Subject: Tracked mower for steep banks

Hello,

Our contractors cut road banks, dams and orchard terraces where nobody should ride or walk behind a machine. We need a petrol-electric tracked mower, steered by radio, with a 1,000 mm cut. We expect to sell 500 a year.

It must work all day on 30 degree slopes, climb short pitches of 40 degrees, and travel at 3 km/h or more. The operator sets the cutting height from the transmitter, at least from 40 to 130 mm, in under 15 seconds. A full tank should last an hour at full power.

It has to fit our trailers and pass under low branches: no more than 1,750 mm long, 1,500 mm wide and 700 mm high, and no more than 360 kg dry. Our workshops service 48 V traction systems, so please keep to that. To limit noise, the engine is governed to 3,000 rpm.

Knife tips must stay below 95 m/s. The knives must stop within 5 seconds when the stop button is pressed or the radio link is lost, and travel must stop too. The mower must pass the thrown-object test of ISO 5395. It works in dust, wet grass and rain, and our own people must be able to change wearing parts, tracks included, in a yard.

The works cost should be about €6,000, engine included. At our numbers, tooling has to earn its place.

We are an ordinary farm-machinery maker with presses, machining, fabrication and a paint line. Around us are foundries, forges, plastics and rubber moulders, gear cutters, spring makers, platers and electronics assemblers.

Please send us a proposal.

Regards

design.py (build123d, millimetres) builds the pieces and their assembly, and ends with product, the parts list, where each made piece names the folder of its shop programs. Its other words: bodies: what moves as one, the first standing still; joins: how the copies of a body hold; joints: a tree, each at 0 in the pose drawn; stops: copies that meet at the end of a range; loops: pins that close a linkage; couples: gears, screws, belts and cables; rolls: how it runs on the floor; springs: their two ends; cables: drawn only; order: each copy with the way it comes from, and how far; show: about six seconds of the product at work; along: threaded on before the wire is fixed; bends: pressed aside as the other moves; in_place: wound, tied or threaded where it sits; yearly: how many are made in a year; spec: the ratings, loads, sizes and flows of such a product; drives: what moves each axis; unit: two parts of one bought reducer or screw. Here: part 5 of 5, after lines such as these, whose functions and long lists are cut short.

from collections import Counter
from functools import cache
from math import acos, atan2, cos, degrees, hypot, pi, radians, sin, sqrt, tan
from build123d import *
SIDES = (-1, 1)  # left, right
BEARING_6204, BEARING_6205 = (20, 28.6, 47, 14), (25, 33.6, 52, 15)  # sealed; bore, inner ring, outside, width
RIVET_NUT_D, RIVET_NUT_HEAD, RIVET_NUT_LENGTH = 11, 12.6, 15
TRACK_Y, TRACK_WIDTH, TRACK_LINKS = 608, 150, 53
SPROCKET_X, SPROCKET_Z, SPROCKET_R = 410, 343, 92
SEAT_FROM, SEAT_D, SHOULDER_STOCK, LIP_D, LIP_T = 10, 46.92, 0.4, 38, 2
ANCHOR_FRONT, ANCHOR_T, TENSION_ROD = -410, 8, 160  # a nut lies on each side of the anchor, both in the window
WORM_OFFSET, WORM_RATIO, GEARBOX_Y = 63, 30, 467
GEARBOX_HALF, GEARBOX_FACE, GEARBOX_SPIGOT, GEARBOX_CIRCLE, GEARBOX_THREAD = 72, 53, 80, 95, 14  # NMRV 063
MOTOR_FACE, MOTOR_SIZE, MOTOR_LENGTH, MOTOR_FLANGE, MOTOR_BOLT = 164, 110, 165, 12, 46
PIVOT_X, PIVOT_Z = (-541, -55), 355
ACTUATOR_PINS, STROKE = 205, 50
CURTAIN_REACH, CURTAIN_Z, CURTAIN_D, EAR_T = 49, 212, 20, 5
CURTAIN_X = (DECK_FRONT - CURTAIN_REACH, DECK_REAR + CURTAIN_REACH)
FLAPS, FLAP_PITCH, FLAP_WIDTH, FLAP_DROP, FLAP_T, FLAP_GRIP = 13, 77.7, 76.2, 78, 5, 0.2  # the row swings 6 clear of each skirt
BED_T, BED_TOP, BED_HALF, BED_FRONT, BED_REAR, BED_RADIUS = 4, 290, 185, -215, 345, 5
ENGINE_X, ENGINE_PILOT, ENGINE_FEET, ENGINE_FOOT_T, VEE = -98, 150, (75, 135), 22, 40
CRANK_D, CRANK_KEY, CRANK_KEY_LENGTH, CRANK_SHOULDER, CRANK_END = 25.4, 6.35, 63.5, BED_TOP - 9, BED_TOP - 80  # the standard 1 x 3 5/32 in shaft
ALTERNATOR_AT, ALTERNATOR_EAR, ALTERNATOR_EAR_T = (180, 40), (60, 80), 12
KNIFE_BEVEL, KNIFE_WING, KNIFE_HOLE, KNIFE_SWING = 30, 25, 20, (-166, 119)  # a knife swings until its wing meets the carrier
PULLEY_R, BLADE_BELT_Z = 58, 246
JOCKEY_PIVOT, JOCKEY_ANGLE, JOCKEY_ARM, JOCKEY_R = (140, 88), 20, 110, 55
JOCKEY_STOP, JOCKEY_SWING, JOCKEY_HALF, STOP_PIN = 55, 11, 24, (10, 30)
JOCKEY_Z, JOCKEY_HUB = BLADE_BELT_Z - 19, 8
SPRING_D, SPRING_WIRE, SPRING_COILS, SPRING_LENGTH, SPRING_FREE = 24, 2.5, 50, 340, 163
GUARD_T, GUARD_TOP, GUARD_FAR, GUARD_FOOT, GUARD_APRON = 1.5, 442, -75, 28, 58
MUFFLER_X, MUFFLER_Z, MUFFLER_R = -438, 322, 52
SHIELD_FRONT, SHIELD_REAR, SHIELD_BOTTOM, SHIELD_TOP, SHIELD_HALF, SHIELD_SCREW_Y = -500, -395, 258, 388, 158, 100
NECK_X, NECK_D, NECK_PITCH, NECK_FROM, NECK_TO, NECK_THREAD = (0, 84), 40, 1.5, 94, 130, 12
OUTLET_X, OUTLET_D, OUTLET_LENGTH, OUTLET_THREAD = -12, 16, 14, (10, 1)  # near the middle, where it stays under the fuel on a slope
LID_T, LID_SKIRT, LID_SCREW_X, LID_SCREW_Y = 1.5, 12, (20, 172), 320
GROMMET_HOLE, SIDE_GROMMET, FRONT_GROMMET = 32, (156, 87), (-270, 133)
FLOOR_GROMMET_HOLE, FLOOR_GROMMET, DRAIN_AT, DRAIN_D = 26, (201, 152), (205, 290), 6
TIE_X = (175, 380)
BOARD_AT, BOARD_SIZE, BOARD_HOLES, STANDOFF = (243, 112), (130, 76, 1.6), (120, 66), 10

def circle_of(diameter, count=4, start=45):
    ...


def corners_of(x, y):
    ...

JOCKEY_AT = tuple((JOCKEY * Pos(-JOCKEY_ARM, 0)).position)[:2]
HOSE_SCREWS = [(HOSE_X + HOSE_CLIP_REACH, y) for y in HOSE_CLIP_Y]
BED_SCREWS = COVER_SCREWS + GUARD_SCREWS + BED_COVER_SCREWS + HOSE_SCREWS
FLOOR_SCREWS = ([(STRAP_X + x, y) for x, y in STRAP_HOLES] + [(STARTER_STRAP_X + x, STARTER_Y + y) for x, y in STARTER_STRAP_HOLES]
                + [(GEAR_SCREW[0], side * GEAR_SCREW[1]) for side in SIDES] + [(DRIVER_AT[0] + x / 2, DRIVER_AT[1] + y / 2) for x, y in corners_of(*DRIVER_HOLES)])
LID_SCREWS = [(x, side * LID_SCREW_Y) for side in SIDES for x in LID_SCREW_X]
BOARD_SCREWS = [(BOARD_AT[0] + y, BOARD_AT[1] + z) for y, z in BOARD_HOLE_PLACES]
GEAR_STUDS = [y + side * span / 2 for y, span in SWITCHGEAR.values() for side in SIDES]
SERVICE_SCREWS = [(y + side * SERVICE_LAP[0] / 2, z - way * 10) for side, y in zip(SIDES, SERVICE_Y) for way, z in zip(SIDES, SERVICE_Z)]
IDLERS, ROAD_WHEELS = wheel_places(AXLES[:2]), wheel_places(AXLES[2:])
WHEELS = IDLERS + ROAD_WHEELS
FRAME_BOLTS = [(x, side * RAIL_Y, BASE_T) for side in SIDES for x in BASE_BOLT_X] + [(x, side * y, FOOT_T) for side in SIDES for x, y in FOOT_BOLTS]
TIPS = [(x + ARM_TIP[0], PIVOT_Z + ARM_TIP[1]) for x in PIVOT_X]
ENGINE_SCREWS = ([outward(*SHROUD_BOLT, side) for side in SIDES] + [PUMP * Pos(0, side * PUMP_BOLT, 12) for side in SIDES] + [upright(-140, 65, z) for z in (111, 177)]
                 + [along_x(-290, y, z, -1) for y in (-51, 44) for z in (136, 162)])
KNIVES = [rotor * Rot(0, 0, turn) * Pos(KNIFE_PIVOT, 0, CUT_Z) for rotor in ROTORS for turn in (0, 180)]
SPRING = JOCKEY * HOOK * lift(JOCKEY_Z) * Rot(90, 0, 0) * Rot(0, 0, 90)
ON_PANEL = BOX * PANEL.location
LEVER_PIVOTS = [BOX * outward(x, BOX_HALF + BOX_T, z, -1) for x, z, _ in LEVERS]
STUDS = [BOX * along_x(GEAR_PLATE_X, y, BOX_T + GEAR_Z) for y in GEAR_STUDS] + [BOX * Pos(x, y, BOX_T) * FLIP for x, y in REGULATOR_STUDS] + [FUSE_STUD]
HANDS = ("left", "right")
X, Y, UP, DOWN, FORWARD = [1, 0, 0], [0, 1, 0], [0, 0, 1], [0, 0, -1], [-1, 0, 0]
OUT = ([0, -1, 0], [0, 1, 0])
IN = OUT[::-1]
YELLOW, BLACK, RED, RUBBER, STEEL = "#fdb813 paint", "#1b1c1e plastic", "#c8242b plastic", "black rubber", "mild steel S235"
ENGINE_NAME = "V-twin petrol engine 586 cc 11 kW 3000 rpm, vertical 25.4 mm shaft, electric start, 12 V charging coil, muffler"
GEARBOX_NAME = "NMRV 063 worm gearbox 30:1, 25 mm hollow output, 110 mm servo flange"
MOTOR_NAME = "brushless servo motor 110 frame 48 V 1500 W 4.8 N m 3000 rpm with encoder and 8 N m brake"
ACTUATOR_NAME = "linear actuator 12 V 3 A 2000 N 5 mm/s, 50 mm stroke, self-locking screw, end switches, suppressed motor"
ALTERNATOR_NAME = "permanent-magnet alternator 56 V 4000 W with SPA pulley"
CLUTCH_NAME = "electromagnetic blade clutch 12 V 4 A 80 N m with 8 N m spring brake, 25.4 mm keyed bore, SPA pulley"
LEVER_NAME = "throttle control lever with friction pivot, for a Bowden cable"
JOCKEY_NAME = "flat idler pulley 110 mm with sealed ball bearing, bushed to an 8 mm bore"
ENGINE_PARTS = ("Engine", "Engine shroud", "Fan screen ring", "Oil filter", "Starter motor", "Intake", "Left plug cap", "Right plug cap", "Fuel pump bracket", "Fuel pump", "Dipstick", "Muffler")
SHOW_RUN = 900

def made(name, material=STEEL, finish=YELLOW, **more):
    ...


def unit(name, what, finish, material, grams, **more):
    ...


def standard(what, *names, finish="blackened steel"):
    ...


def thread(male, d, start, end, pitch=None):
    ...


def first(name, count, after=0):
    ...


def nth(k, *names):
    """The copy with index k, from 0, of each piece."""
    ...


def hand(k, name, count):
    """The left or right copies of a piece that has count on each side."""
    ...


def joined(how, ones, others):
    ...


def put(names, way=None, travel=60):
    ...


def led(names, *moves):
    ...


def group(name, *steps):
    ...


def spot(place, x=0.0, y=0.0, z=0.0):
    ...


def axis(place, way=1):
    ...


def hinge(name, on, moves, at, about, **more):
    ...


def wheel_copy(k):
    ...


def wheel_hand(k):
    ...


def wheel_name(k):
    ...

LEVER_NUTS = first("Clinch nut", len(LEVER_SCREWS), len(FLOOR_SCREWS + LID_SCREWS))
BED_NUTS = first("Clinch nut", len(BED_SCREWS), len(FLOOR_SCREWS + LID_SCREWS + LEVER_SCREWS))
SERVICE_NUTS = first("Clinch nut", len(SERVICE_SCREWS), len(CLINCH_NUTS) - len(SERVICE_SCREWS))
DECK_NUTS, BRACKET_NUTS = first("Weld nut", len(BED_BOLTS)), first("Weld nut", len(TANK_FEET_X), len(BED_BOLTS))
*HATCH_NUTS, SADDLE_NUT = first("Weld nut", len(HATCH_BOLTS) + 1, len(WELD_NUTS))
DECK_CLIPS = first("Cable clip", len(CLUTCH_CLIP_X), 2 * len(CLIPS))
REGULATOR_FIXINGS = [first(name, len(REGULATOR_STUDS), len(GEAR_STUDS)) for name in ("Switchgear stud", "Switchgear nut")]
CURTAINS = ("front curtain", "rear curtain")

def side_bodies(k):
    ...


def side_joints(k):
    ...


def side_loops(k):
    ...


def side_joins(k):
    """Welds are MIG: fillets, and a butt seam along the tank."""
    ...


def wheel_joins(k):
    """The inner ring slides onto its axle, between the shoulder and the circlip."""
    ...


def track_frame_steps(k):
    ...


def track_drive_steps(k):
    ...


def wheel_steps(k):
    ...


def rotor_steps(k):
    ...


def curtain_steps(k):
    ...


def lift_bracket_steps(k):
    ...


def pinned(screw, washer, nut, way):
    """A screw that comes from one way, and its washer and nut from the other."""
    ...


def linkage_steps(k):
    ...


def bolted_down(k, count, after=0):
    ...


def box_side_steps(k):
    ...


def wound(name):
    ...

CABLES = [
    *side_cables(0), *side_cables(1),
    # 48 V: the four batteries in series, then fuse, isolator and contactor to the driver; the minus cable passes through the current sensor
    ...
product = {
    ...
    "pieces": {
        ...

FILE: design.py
        **made("Belt cover", "steel DC01"), **made("Alternator guard", "steel DC01"), **made("Muffler shield", "steel DC01", "#141414 paint"), **made("Shield end", "steel DC01", "#141414 paint"),
        **made("Tank bracket"), **made("Tank saddle"), **made("Tank shell", "steel DC01", "#2a2d32 paint"), **made("Tank end", "steel DC01", "#2a2d32 paint"), **made("Tank foot", finish="#2a2d32 paint"),
        **made("Filler neck", finish="#2a2d32 paint", threads=[thread(True, NECK_D, (0, 0, NECK_TO), (0, 0, NECK_TO - NECK_THREAD), NECK_PITCH)]),
        **made("Tank outlet", finish="#2a2d32 paint", threads=[thread(False, OUTLET_THREAD[0], (0, 0, 0), (0, 0, OUTLET_LENGTH), OUTLET_THREAD[1])]), **made("Tank lug", finish="#2a2d32 paint"),
        **made("Electrical box", "steel DC01"), **made("Left box side", "steel DC01"), **made("Right box side", "steel DC01"), **made("Box lid", "steel DC01"), **made("Service cover", "steel DC01"),
        **made("Battery strap", "galvanised steel DX51D", "zinc steel"), **made("Starter battery strap", "galvanised steel DX51D", "zinc steel"), **made("Switchgear plate", "galvanised steel DX51D", "zinc steel"),
        **made("Control board", "FR4", "green"), **made("Track frame web"), **made("Spindle pad"),

        **unit("Track", f"endless rubber track belt {TRACK_WIDTH} x 56 x {TRACK_LINKS}, steel corded, with drive bars", RUBBER, "rubber NR", 10000),
        **unit("Gearbox", GEARBOX_NAME, "#a9b0b4 paint", "aluminium", 3800,
               threads=[thread(False, 8, (-MOTOR_FACE, y, WORM_OFFSET + z), (MOTOR_FLANGE + 2 - MOTOR_FACE, y, WORM_OFFSET + z)) for y, z in corners_of(MOTOR_BOLT, MOTOR_BOLT)]
               + [thread(False, 8, (x, s * GEARBOX_FACE, z), (x, s * (GEARBOX_FACE - GEARBOX_THREAD), z)) for x, z in circle_of(GEARBOX_CIRCLE) for s in SIDES]),
        **unit("Gearbox worm wheel", GEARBOX_NAME, "steel", "steel", 1700), **unit("Gearbox worm", GEARBOX_NAME, "steel", "steel", 900),
        **unit("Drive motor", MOTOR_NAME, "#17181a paint", "aluminium", 4800), **unit("Drive motor rotor", MOTOR_NAME, "steel", "steel", 1900),
        **unit("Lift actuator", ACTUATOR_NAME, "aluminium", "aluminium", 950), **unit("Lift actuator rod", ACTUATOR_NAME, "stainless steel", "stainless steel", 150),
        **unit("Engine", ENGINE_NAME, "#8f9092 paint", "aluminium", 20000, threads=[thread(False, 10, (x, y, 0), (x, y, ENGINE_FOOT_T)) for x, y in corners_of(*ENGINE_FEET)]),
        **unit("Crankshaft", ENGINE_NAME, "steel", "steel", 9000, threads=[thread(False, 11.11, (0, 0, CRANK_END - BED_TOP), (0, 0, CRANK_END - BED_TOP + 34), 1.27)]),
        **unit("Engine shroud", ENGINE_NAME, "#232426 plastic", "PP", 2200), **unit("Fan screen ring", ENGINE_NAME, RED, "PP", 90), **unit("Oil filter", ENGINE_NAME, "black paint", "steel", 250),
        **unit("Starter motor", ENGINE_NAME, "#6d6f72 paint", "steel", 1900), **unit("Intake", ENGINE_NAME, BLACK, "PA6-GF30", 300), **unit("Left plug cap", ENGINE_NAME, RUBBER, "silicone", 30),
        **unit("Right plug cap", ENGINE_NAME, RUBBER, "silicone", 30), **unit("Fuel pump bracket", ENGINE_NAME, "zinc steel", "steel", 120), **unit("Fuel pump", ENGINE_NAME, BLACK, "PA6-GF30", 90),
        **unit("Dipstick", ENGINE_NAME, "#e6a92b plastic", "PA6", 80), **unit("Engine screw", ENGINE_NAME, "zinc steel", "steel", 3),
        **unit("Muffler", ENGINE_NAME, "#1e1e1e paint", "steel", 3000,
               threads=[thread(False, 6, *[(SHIELD_FRONT + GUARD_T - ENGINE_X + depth, s * SHIELD_SCREW_Y, MUFFLER_Z - BED_TOP) for depth in (0, 14)]) for s in SIDES]),
        **unit("Alternator", ALTERNATOR_NAME, "aluminium", "aluminium", 5300), **unit("Alternator rotor", ALTERNATOR_NAME, "steel", "steel", 2700),
        **unit("Clutch", CLUTCH_NAME, "zinc steel", "steel", 2300), **unit("Clutch field", CLUTCH_NAME, "zinc steel", "steel", 1300),
        **unit("Jockey pulley", JOCKEY_NAME, "zinc steel", "steel", 360), **unit("Jockey pulley hub", JOCKEY_NAME, "steel", "steel", 80),
        **unit("Blade belt", "narrow V-belt SPA 1657, aramid cord, for a back idler", RUBBER, "rubber CR", 193), **unit("Alternator belt", "cogged narrow V-belt XPA 882", RUBBER, "rubber CR", 95),
        **unit("Battery", "sealed lead battery 12 V 20 Ah", "#2d2f33 plastic", "ABS", 6100), **unit("Starter battery", "sealed lead starter battery 12 V 11 Ah, 230 A cold cranking", "#2d2f33 plastic", "ABS", 3900),
        **unit("Motor driver", "two-channel brushless servo driver 48 V 2 x 60 A with brake outputs", "black paint", "aluminium", 950),
        **unit("Radio receiver", "2.4 GHz radio receiver 5 V, PPM output, fail-safe, 500 m, external antenna", BLACK, "ABS", 18),
        **unit("Starter solenoid", "starter solenoid 12 V 150 A", "zinc steel", "steel", 220), **unit("Main contactor", "DC contactor 48 V 150 A, 12 V coil", BLACK, "PA6-GF30", 380),
        **unit("Main fuse", "bolt-down fuse 58 V 125 A in its holder", BLACK, "PA6-GF30", 70), **unit("Charge fuse", "bolt-down fuse 58 V 80 A in its holder", BLACK, "PA6-GF30", 70),
        **unit("Charge regulator", "three-phase rectifier and charge regulator 56 V 70 A, IP67, fan-cooled, with battery current limit", "aluminium", "aluminium", 1500),
        **unit("Current sensor", "Hall current sensor 100 A with a 12 mm eye, for the charge regulator", BLACK, "PA6", 25),
        **unit("Filter fan", "snap-in filter fan 12 V 3 W 40 m3/h for a 68 mm cut-out, IP54", BLACK, "ABS", 110), **unit("Exit filter", "snap-in exit filter for a 68 mm cut-out, IP54", BLACK, "ABS", 35),
        **unit("Battery fuse", "blade fuse 32 V 25 A in a splash-proof in-line holder", BLACK, "PA6", 20),
        **unit("Voltmeter", "snap-in battery voltmeter 48 V", "#9a9c9e plastic", "ABS", 35), **unit("Rocker switch", "snap-in rocker switch 12 V 20 A, IP66", BLACK, "PA6", 25),
        **{name: piece for name, what, finish, grams in (
            ("Antenna", "2.4 GHz panel antenna, M22", BLACK, 40), ("Emergency stop button", "emergency stop button 22 mm, two normally closed contacts", RED, 60),
            ("Battery isolator", "mushroom battery isolator switch 48 V 125 A, M22", RED, 180), ("Start button", "push button 22 mm 12 V 5 A, IP65", BLACK, 30))
           for piece in unit(name, what, finish, "PA6", grams, threads=[thread(True, 22, (0, 0, 0), (0, 0, -12), 1.5)]).values()},
        **unit("Panel nut", "panel nut M22 x 1.5", "zinc steel", "steel", 8, threads=[thread(False, 22, (0, 0, 0), (0, 0, 4), 1.5)]),
        **unit("Control lever base", LEVER_NAME, "zinc steel", "steel", 70), **unit("Control lever", LEVER_NAME, "zinc steel", "steel", 25), **unit("Control lever knob", LEVER_NAME, BLACK, "PP", 15),
        **unit("Fuel cap", "vented fuel cap M40 x 1.5 with NBR seal", BLACK, "PA6", 55, threads=[thread(False, NECK_D, (0, 0, -11), (0, 0, 0), NECK_PITCH)]),
        **unit("Fuel gauge cap", "fuel gauge cap M40 x 1.5 with NBR seal", RED, "PA6", 60, threads=[thread(False, NECK_D, (0, 0, -11), (0, 0, 0), NECK_PITCH)]),
        **unit("Fuel tap", "fuel tap M10 x 1 with strainer, NBR seals and 6 mm barb", "zinc steel", "zinc", 55, threads=[thread(True, OUTLET_THREAD[0], (0, 0, 0), (0, 0, 9), OUTLET_THREAD[1])]),
        **unit("Fuel filter", "in-line petrol filter with 6 mm barbs", "#e8e2d0 plastic", "PA6", 18), **unit("Hose clip", "DIN 3016 rubber-lined P-clip 11 x 12", "zinc steel", "steel", 6),
        **unit("Tube cap", "ribbed insert for 40 x 40 x 2 tube", "#33363b plastic", "LDPE", 8), **unit("Curtain cap", "ribbed insert for 20 x 2 tube, 30 mm head", BLACK, "LDPE", 5),
        **unit("Access plug", "snap-in blanking plug for a 54 mm hole", BLACK, "LDPE", 7),
        **{name: piece for name, hole in (("Grommet", GROMMET_HOLE), ("Front grommet", GROMMET_HOLE), ("Floor grommet", FLOOR_GROMMET_HOLE))
           for piece in unit(name, f"rubber membrane grommet for a {hole} mm hole", RUBBER, "rubber EPDM", 5).values()},
        **unit("Cable clip", "self-adhesive cable tie mount with tie", BLACK, "PA6", 1), **unit("Rail cable tie", "cable tie 4.8 x 250, UV-stable", BLACK, "PA6", 1.5),
        **unit("Strain relief cable tie", "cable tie 4.8 x 120, UV-stable", BLACK, "PA6", 1),
        **unit("Rivet nut", "blind rivet nut M8, reduced head", "zinc steel", "steel", 5, threads=[thread(False, 8, (0, 0, -4), (0, 0, -RIVET_NUT_LENGTH))]),
        **unit("Weld nut", "DIN 929 weld nut M8", YELLOW, "steel", 5, threads=[thread(False, 8, (0, 0, 0), (0, 0, 6.5))]),
        **unit("Crankshaft bolt", "hexagon bolt 7/16-20 UNF x 1 1/2, grade 8, thread lock", "zinc steel", "steel", 40, threads=[thread(True, 11.11, (0, 0, 0), (0, 0, -38.1), 1.27)]),
        **unit("Crankshaft washer", "hardened washer 7/16 in, 36 x 4", "zinc steel", "steel", 28), **unit("Crankshaft key", "square key 1/4 x 1/4 x 2 1/2 in", "steel", "steel", 20),
        **unit("Sprocket washer", "mudguard washer 8.4 x 35 x 3", "zinc steel", "steel", 21), **unit("Pulley washer", "DIN 440 washer 11 x 34 x 3", "zinc steel", "steel", 19),
        **unit("Gearbox key", "DIN 6885 A key 8 x 7 x 70", "steel", "steel", 30), **unit("Sprocket key", "DIN 6885 A key 8 x 7 x 50", "steel", "steel", 21),
        **unit("Pulley key", "DIN 6885 A key 8 x 7 x 22", "steel", "steel", 9),
        **unit("Axle circlip", "DIN 471 circlip 20 x 1.2", "blackened steel", "spring steel", 1.3, flexible=True),
        **unit("Wheel circlip", "DIN 472 circlip 47 x 1.75", "blackened steel", "spring steel", 7, flexible=True),
        **unit("Spindle circlip", "DIN 472 circlip 52 x 2", "blackened steel", "spring steel", 8, flexible=True),
        **standard("BEARING 6204", "Wheel bearing 2RS inner ring", finish="steel"), **standard("BEARING 6204", "Wheel bearing 2RS outer ring"),
        **standard("BEARING 6205", "Spindle bearing 2RS inner ring", "Spindle bearing 2RS outer ring", finish="steel"),
        **standard("ISO4762 M8x25", "Frame screw with thread lock"), **standard("ISO4762 M8x25", "Motor screw with thread lock", finish="zinc steel"), **standard("ISO4762 M8x45", "Eye screw", "Push bar screw with thread lock"), **standard("ISO4762 M10x35", "Pivot screw"),
        **standard("ISO4762 M8x16", "Tank screw with thread lock"), **standard("ISO4762 M8x20", "Tank lug screw with thread lock"), **standard(f"ROD M12x{TENSION_ROD}", "Tension screw"), **standard("ISO4032 M12", "Tension nut"), **standard("ISO4032 M10", "Tie rod nut"),
        **standard("ISO7040 M8", "Eye nut", "Spindle housing nut"), **standard("ISO7040 M10", "Pivot nut"),
        **{name: {"bought": what, "finish": "zinc steel"} for what, *names in (
            ("ISO4017 M8x12", "Hatch bolt with thread lock"), ("ISO4017 M8x16", "Carrier bolt with thread lock", "Bed bolt with thread lock"), ("ISO4017 M8x20", "Sprocket bolt with thread lock", "Gearbox bolt with thread lock"), ("ISO4017 M8x25", "Spindle housing bolt", "Alternator bolt with thread lock"),
            ("ISO4017 M10x25", "Pulley bolt with thread lock", "Engine bolt with thread lock"), ("ISO4017 M10x55", "Jockey pivot bolt"), ("ISO4017 M8x30", "Jockey pulley bolt with thread lock"), ("ISO4017 M12x35", "Knife bolt"),
            ("ISO7040 M12", "Knife nut"), ("ISO7040 M5", "Switchgear nut"), ("ISO7089 M8", "Frame washer", "Eye washer", "Alternator washer", "Gearbox washer", "Tank lug washer"), ("ISO7089 M10", "Pivot washer"),
            ("ISO7380 M5x10", "Cover screw with thread lock"), ("ISO7380 M5x8", "Lid screw"), ("ISO7380 M6x12", "Shield screw"), ("ISO4762 M5x8", "Floor screw", "Lever screw"), ("ISO4762 M3x8", "Board screw"),
            ("CLINCH M5", "Clinch nut"), (f"STANDOFF M3x{STANDOFF}", "Standoff"), ("STUD M5x12", "Switchgear stud")) for name in names},
    },

    "bodies": {
        "frame": ["Rail-1"],
        **side_bodies(0), **side_bodies(1),
        **{wheel_name(k): [wheel_copy(k), *nth(k, "Wheel bearing 2RS outer ring", "Wheel circlip"), *(nth(k - len(IDLERS), "Hub cap") if k >= len(IDLERS) else [])] for k in range(len(WHEELS))},
        "front crank": [*nth(0, "Crank tube", "Push bar"), *[copy for k in (0, 1) for copy in nth(k, "Front crank", "Crank stub", "Actuator fork")],
                        *first("Eye sleeve", 4, 4), *first("Eye screw", 2, 4), *first("Push bar screw with thread lock", 2), *first("Eye washer", 2, 4), *first("Eye nut", 2, 4)],
        "deck": [*nth(0, "Deck", "Deck hatch", "Clutch stop pin", "Clutch field", "Deck bar", "Engine bed", "Bed end", "Bed cover", "Jockey pivot bolt", "Jockey pad", "Jockey bush", "Jockey stop pin", "Spring anchor", "Jockey spring",
                      "Blade belt", "Alternator belt", "Alternator", "Alternator guard", "Muffler shield", "Fuel filter", *ENGINE_PARTS),
                 *[copy for count, *names in ((2, "Deck stiffener", "Spindle pad", "Spindle housing", "Spindle circlip", "Belt cover", "Shield end", "Shield screw", "Alternator nut bar", "Hose clip"), (len(ENGINE_SCREWS), "Engine screw"),
                                              (4, "Deck lug", "Curtain ear", "Hatch bolt with thread lock", "Spindle bearing 2RS outer ring", "Engine bolt with thread lock", "Alternator washer", "Alternator bolt with thread lock"),
                                              (8, "Spindle housing bolt", "Spindle housing nut"), (len(BED_SCREWS), "Cover screw with thread lock"), (6, "Bed bolt with thread lock")) for name in names for copy in first(name, count)],
                 *BED_NUTS, *DECK_NUTS, *HATCH_NUTS, *DECK_CLIPS, *first("Tube cap", 2, 10), *first("Pivot screw", 4, 2), *first("Pivot bush", 4, 2), *first("Pivot washer", 5, 2), *first("Pivot nut", 5, 2)],
        **{name: nth(k, "Curtain rod") + hand(k, "Curtain cap", 2) + hand(k, "Curtain flap", FLAPS) for k, name in enumerate(CURTAINS)},
        "crankshaft": nth(0, "Crankshaft", "Crankshaft key", "Crankshaft pulley", "Clutch", "Crankshaft washer", "Crankshaft bolt"),
        "alternator rotor": ["Alternator rotor-1"],
        "jockey arm": nth(0, "Jockey arm", "Jockey boss", "Jockey pulley hub", "Jockey pulley bolt with thread lock"),
        "jockey pulley": ["Jockey pulley-1"],
        **{f"knife {k + 1}": nth(k, "Knife") for k in range(len(KNIVES))},
        "throttle lever": nth(0, "Control lever", "Control lever knob"),
        "choke lever": nth(1, "Control lever", "Control lever knob"),
    },
    "joins": [
        *side_joins(0), *side_joins(1), *[join for k in range(len(WHEELS)) for join in wheel_joins(k)],
        *joined("weld", ["Deck-1"], nth(0, "Deck bar", "Jockey pad") + first("Spindle pad", 2) + DECK_NUTS + HATCH_NUTS), *joined("glue", ["Deck-1"], DECK_CLIPS),
        ["Jockey stop pin-1", "Jockey pad-1", "weld"], ["Jockey boss-1", "Jockey arm-1", "weld"], ["Spring anchor-1", "Deck stiffener-2", "weld"], ["Clutch stop pin-1", "Deck hatch-1", "weld"],
        ["Bed end-1", "Engine bed-1", "weld"], *joined("weld", ["Muffler shield-1"], first("Shield end", 2)), *joined("press", ["Engine bed-1"], BED_NUTS), *joined("press", ["Left box side-1"], LEVER_NUTS),
        *joined("weld", ["Electrical box-1"], ["Cross member-2", "Rear bar-1"]),
        *joined("weld", ["Tank shell-1"], nth(0, "Tank outlet", "Tank lug")), *joined("weld", ["Tank saddle-1"], ["Rail-1", SADDLE_NUT]),
        *[join for k in (0, 1) for join in joined("tie", hand(k, "Rail cable tie", len(TIE_X)), nth(k, "Rail"))],
        *joined("press", ["Electrical box-1"], first("Clinch nut", len(FLOOR_SCREWS)) + SERVICE_NUTS + REGULATOR_FIXINGS[0] + first("Standoff", len(BOARD_SCREWS))),
        *joined("press", ["Switchgear plate-1"], first("Switchgear stud", len(GEAR_STUDS))), [f"Switchgear stud-{len(STUDS)}", "Starter battery strap-1", "press"],
        *joined("snap", ["Electrical box-1"], nth(0, "Voltmeter", "Front grommet", "Floor grommet", "Filter fan", "Exit filter") + first("Rocker switch", 2)),
        ["Grommet-1", "Left box side-1", "snap"], ["Grommet-2", "Right box side-1", "snap"],
        *joined("glue", ["Electrical box-1"], nth(0, "Radio receiver", "Current sensor")),  # by double-sided foam tape
    ],
    "joints": [
        hinge("front crank", "frame", "front crank", (PIVOT_X[0], 0, PIVOT_Z), Y),
        hinge("deck", "front crank", "deck", (TIPS[0][0], 0, TIPS[0][1]), Y),
        *side_joints(0), *side_joints(1),
        *[hinge(wheel_name(k), "frame", wheel_name(k), spot(at, z=SEAT_FROM + BEARING_6204[3] / 2), OUT[0]) for k, at in enumerate(WHEELS)],
        *[hinge(name, "deck", name, (x, 0, CURTAIN_Z), Y, slack=True) for name, x in zip(CURTAINS, CURTAIN_X)],
        hinge("engine", "deck", "crankshaft", (ENGINE_X, 0, BED_TOP), DOWN),
        hinge("alternator", "deck", "alternator rotor", (*ALTERNATOR_AT, BED_TOP), DOWN),
        hinge("jockey arm", "deck", "jockey arm", (*JOCKEY_PIVOT, JOCKEY_Z), UP, range=[-JOCKEY_SWING, JOCKEY_SWING]),
        hinge("jockey pulley", "jockey arm", "jockey pulley", (*JOCKEY_AT, BLADE_BELT_Z), DOWN),
        *[hinge(f"knife {k + 1}", f"{HANDS[k // 2]} rotor", f"knife {k + 1}", spot(at), UP, range=list(KNIFE_SWING), holds_by="load") for k, at in enumerate(KNIVES)],
        hinge("throttle", "frame", "throttle lever", spot(LEVER_PIVOTS[0]), Y, range=[-25, 25], holds_by=nth(0, "Control lever base", "Control lever")),
        hinge("choke", "frame", "choke lever", spot(LEVER_PIVOTS[1]), Y, range=[0, 50], holds_by=nth(1, "Control lever base", "Control lever")),
    ],
    "stops": [{"joint": "jockey arm", "at": way * JOCKEY_SWING, "between": ["Jockey arm-1", "Jockey stop pin-1"]} for way in SIDES],
    "loops": side_loops(0) + side_loops(1),
    "couples": [
        *[{"follows": f"{side} motor", "drive": f"{side} track", "ratio": WORM_RATIO, "between": nth(k, "Gearbox worm", "Gearbox worm wheel"), "unit": True} for k, side in enumerate(HANDS)],
        *[{"follows": wheel_name(k), "drive": f"{HANDS[wheel_hand(k)]} track", "between": [wheel_copy(k), *nth(wheel_hand(k), "Sprocket")], "belt": f"Track-{wheel_hand(k) + 1}"} for k in range(len(WHEELS))],
        *[{"follows": f"{side} spindle", "drive": "engine", "between": [*nth(k, "Spindle pulley"), "Clutch-1"], "belt": "Blade belt-1"} for k, side in enumerate(HANDS)],
        {"follows": "jockey pulley", "drive": "engine", "between": ["Jockey pulley-1", "Clutch-1"], "belt": "Blade belt-1", "crossed": True},
        {"follows": "alternator", "drive": "engine", "between": ["Alternator rotor-1", "Crankshaft pulley-1"], "belt": "Alternator belt-1"},
    ],
    "springs": [{"copy": "Jockey spring-1", "from": ["jockey arm", spot(SPRING)], "to": ["deck", spot(SPRING, z=SPRING_LENGTH)]}],
    "bends": [["Blade belt-1", "Jockey pulley-1"]],  # The arm's swing takes up 34 of belt either way.
    "rolls": {"along": FORWARD, "wheels": []},
    # The two actuators share one crank, and always run together from one pair of relays.
    "drives": [
        *[{"joint": f"{side} track", "by": nth(k, "Drive motor", "Drive motor rotor"), "rated": 105, "peak": 170, "speed": 600, "brake": True} for k, side in enumerate(HANDS)],
        *[{"joint": f"{side} lift", "by": nth(k, "Lift actuator", "Lift actuator rod"), "rated": 2000, "peak": 2500, "speed": 5} for k, side in enumerate(HANDS)],
        {"joint": "engine", "by": ["Engine-1", "Crankshaft-1"], "rated": 35, "peak": 39, "speed": 18000},
    ],
    # 48 V rail: four 12 V 20 Ah batteries in series, then the 125 A fuse, isolator and contactor, by 16 mm2 cables.
    #   The alternator (57 A a phase; its own reactance limits a short to 75 A) reaches the regulator under the box by 3 x 10 mm2. The regulator (56 V, 70 A) feeds in behind the main fuse,
    #   by 16 mm2 and an 80 A fuse; the sensor on the batteries' minus cable holds their charge to 6 A.
    #   Each drive motor (1,500 W, 37 A, 60 A peak) hangs on its own channel of the driver by a 3 x 6 mm2 cable; its encoder and brake share the 7 mm cable beside it.
    #   The voltmeter hangs on the driver's 1 A fused output. The driver's 120 W leave with the fan's 40 m3/h, which they warm by 9 K.
    # 12 V rail: the starter battery. The solenoid feeds the starter (150 A) by 16 mm2 cables, with an earth cable back. All else, and the engine's charging coil (16 A), is behind a 25 A fuse.
    #   The control board takes 11 A while it mows and lifts, through its own 15 A fuse: relays reverse both actuators (3 A each, 2 x 1.5 mm2), pull the solenoid, earth the ignition, and feed the blade clutch (4 A, 2 x 1.5 mm2).
    #   The radio switches the clutch; the controller holds it off while the starter runs, and when the signal is lost.
    #   The stop button breaks the contactor's coil, which cuts both drives and lets the brakes fall in, and drops the clutch and ignition relays, which brakes the knives and stops the engine.
    #   One rocker switches the board and the fan (0.25 A) on; the other earths the ignition by hand.
    # 5 V rail: the board's regulator, 0.2 A, for the controller and the receiver; a screened cable takes two speed signals to the driver.
    "cables": CABLES,
    "order": [
        put(first("Rail", 2)), put(first("Cross member", 2), UP), put(first("Rear rail", 2), UP), put("Rear bar-1", X), put("Bumper-1", FORWARD, 120), *track_frame_steps(0), *track_frame_steps(1),
        group("tank brackets", put(first("Tank bracket", 2)), put(BRACKET_NUTS, DOWN, 180)), put("@tank brackets", UP), put("Tank saddle-1", IN[0]), put(SADDLE_NUT, FORWARD, 20),
        group("box", put("Electrical box-1"), put(first("Clinch nut", len(FLOOR_SCREWS)), DOWN, 20), put(REGULATOR_FIXINGS[0], UP, 20), put(first("Standoff", len(BOARD_SCREWS)) + SERVICE_NUTS, FORWARD, 20),
              *box_side_steps(0), *box_side_steps(1)),
        put("@box", UP), put(first("Rivet nut", len(FRAME_BOLTS)), UP, 30), put("Charge regulator-1", DOWN), put(REGULATOR_FIXINGS[1], DOWN),
        *track_drive_steps(0), *track_drive_steps(1),
        *[step for k in range(len(WHEELS)) for step in wheel_steps(k)],
        wound("Track-1"), wound("Track-2"),  # Endless tracks and belts are levered over their wheels with the tensioners drawn back
        group("deck",
              put("Deck-1"), put("Deck bar-1", UP), put(first("Deck stiffener", 2), UP), put(first("Deck lug", 4), UP), put(nth(0, "Jockey pad", "Spring anchor"), UP), put("Jockey stop pin-1", UP),
              put(first("Spindle pad", 2), DOWN, 90), put(DECK_NUTS, DOWN, 90), put(HATCH_NUTS, UP), *curtain_steps(0), *curtain_steps(1), put("Tube cap-11", OUT[0], 30), put("Tube cap-12", OUT[1], 30), put(DECK_CLIPS, UP),
              *rotor_steps(0), *rotor_steps(1),
              group("jockey", put("Jockey arm-1"), put("Jockey boss-1", UP), put(nth(0, "Jockey pulley hub", "Jockey pulley"), UP), put("Jockey pulley bolt with thread lock-1", UP)),
              put("Jockey pivot bolt-1", DOWN, 90), *[put(copy, UP) for copy in ("Jockey bush-1", "@jockey", "Pivot washer-7", "Pivot nut-7", "Jockey spring-1")],
              group("power pack",
                    put("Engine bed-1"), put(BED_NUTS, DOWN, 90), put("Bed end-1", DOWN, 90),
                    group("engine", put(nth(0, *ENGINE_PARTS, "Crankshaft") + first("Engine screw", len(ENGINE_SCREWS))), put("Crankshaft key-1", X, 40),
                          group("shield", put("Muffler shield-1"), put(first("Shield end", 2), X, 130)), put("@shield", FORWARD, 130), put(first("Shield screw", 2), FORWARD, 30)),
                    put("@engine", UP, 120), put(first("Engine bolt with thread lock", 4), DOWN, 110), put(nth(0, "Alternator", "Alternator rotor"), UP, 80), put(first("Alternator nut bar", 2), DOWN, 90),
                    put(first("Alternator washer", 4), UP, 140), put(first("Alternator bolt with thread lock", 4), UP, 160), put("Crankshaft pulley-1", DOWN, 90), wound("Alternator belt-1"),
                    put(nth(0, "Clutch", "Clutch field"), DOWN, 90), put("Crankshaft washer-1", DOWN), put("Crankshaft bolt-1", DOWN)),
              put("@power pack", UP, 100), *[led(hand(k, "Bed bolt with thread lock", 3), (0, 0, 60), (0, SIDES[k] * 80, 0), (0, 0, 350)) for k in (0, 1)],
              wound("Blade belt-1"), group("hatch", put("Deck hatch-1"), put("Clutch stop pin-1", UP)), put("@hatch", DOWN, 19), put(first("Hatch bolt with thread lock", 4), DOWN, 15),
              put(first("Hose clip", 2), UP, 30), put(first("Cover screw with thread lock", len(HOSE_SCREWS), len(BED_SCREWS) - len(HOSE_SCREWS)), UP, 30), put("Fuel filter-1", OUT[1]),
              led("Belt cover-1", (0, 0, 42), (0, -200, 0)), put("Belt cover-2", UP, 100), put("Bed cover-1", UP, 100), put("Alternator guard-1", UP, 180),
              put(first("Cover screw with thread lock", len(BED_SCREWS) - len(HOSE_SCREWS)), UP, 30)),
        put("@deck", DOWN, 520),
        group("front crank", put(nth(0, "Crank tube", "Push bar")), *[put(nth(k, name), OUT[k], 50) for k in (0, 1) for name in ("Front crank", "Crank stub", "Actuator fork")],
              *[put(nth(k + 2, "Pivot bush"), OUT[k], 20) for k in (0, 1)]),
        put("@front crank", UP, 330), *[step for k in (0, 1) for step in pinned(*nth(k + 2, "Pivot screw", "Pivot washer", "Pivot nut"), OUT[k])],
        *[step for k in (0, 1) for step in (lift_bracket_steps(k), led(f"@{HANDS[k]} lift bracket", (0, SIDES[k] * 70, 0), (0, 0, 300)), *bolted_down(k, 3), *linkage_steps(k))],
        put("Grommet-1", OUT[0], 20), put("Grommet-2", OUT[1], 20), put("Front grommet-1", FORWARD, 20), put("Floor grommet-1", UP, 20), put(nth(0, "Filter fan", "Exit filter"), X, 40), led("Current sensor-1", (0, 0, 20), (-80, 0, 0), (0, 0, 170)),
        put(["Voltmeter-1", *first("Rocker switch", 2), *nth(0, "Antenna", "Emergency stop button", "Battery isolator", "Start button")], axis(ON_PANEL), 50),
        led(first("Panel nut", 4), [-40 * v for v in axis(ON_PANEL)], (-80, 0, 0), (0, 0, 120)),
        group("switchgear", put("Switchgear plate-1"), put(first("Switchgear stud", len(GEAR_STUDS)), FORWARD, 20),
              put(nth(0, "Starter solenoid", "Main contactor", "Main fuse", "Charge fuse"), X, 30), put(first("Switchgear nut", len(GEAR_STUDS)), X, 60)),
        led("@switchgear", (-90, 0, 0), (0, 0, 180)), put("Radio receiver-1", UP, 180), led("Motor driver-1", (0, 0, 10), (-4, 0, 0), (0, 0, 170)), led("Control board-1", (15, 0, 0), (0, 0, 100)), put(first("Board screw", len(BOARD_SCREWS)), X, 30),
        *[put(battery, UP, 180) for battery in [*first("Battery", 4), "Starter battery-1"]], put("Battery strap-1", UP, 180),
        group("starter battery strap", put("Starter battery strap-1"), put(f"Switchgear stud-{len(STUDS)}", DOWN, 20), put("Battery fuse-1", UP, 20), put(f"Switchgear nut-{len(STUDS)}", UP, 20)),
        put("@starter battery strap", UP, 180), put(first("Floor screw", len(FLOOR_SCREWS)), UP, 30),
        *[{"put": [tie], "in_place": "tied"} for tie in [*first("Rail cable tie", 2 * len(TIE_X)), "Strain relief cable tie-1"]],
        *[put(nth(k, "Control lever base", "Control lever", "Control lever knob"), OUT[0], 40) for k in (0, 1)], put(first("Lever screw", 4), OUT[0], 30),
        led("Box lid-1", (0, 0, LID_SKIRT), (0, 40, 0), (0, 0, 80)), put(first("Lid screw", 4), UP, 30), put("Service cover-1", X, 30), put(first("Lid screw", len(SERVICE_SCREWS), len(LID_SCREWS)), X, 30),
        group("tank", put("Tank shell-1"), put("Tank end-1", FORWARD), put("Tank end-2", X), put(first("Filler neck", 2), UP), put(nth(0, "Tank outlet", "Tank lug"), DOWN), put(first("Tank foot", 2), OUT[0]),
              put("Fuel tap-1", DOWN), put(nth(0, "Fuel cap", "Fuel gauge cap"), UP, 30)),
        put("@tank", UP, 300), put(first("Tank screw with thread lock", 2), UP, 160), *[led(copy, (170, 0, 0), (0, 0, 300)) for copy in nth(0, "Tank lug washer", "Tank lug screw with thread lock")],
        group("cage", put(first("Cage hoop", 2)), put(first("Cage bar", 2), UP), put(first("Cage foot", 4), DOWN)), put("@cage", UP, 350), *bolted_down(0, 2, 6), *bolted_down(1, 2, 6),
    ],
    "show": [
        {"move": {"engine": 720, "left lift": STROKE, "right lift": STROKE}, "seconds": 2, "steady": True},
        {"move": {"engine": 2160, "roll": SHOW_RUN, **{f"{side} track": round(degrees(SHOW_RUN / SPROCKET_R)) for side in HANDS}}, "seconds": 2.5, "steady": True},
        {"move": {"engine": 2880, "left lift": 0, "right lift": 0}, "seconds": 1.5, "steady": True},
    ],
    "spec": {"size": [1577, 1366, 624], "grams": 280000, "volts": 48, "use": "vehicle, outdoor", "rpm": 3000},  # The mass is an estimate from machines of the same cut.
}
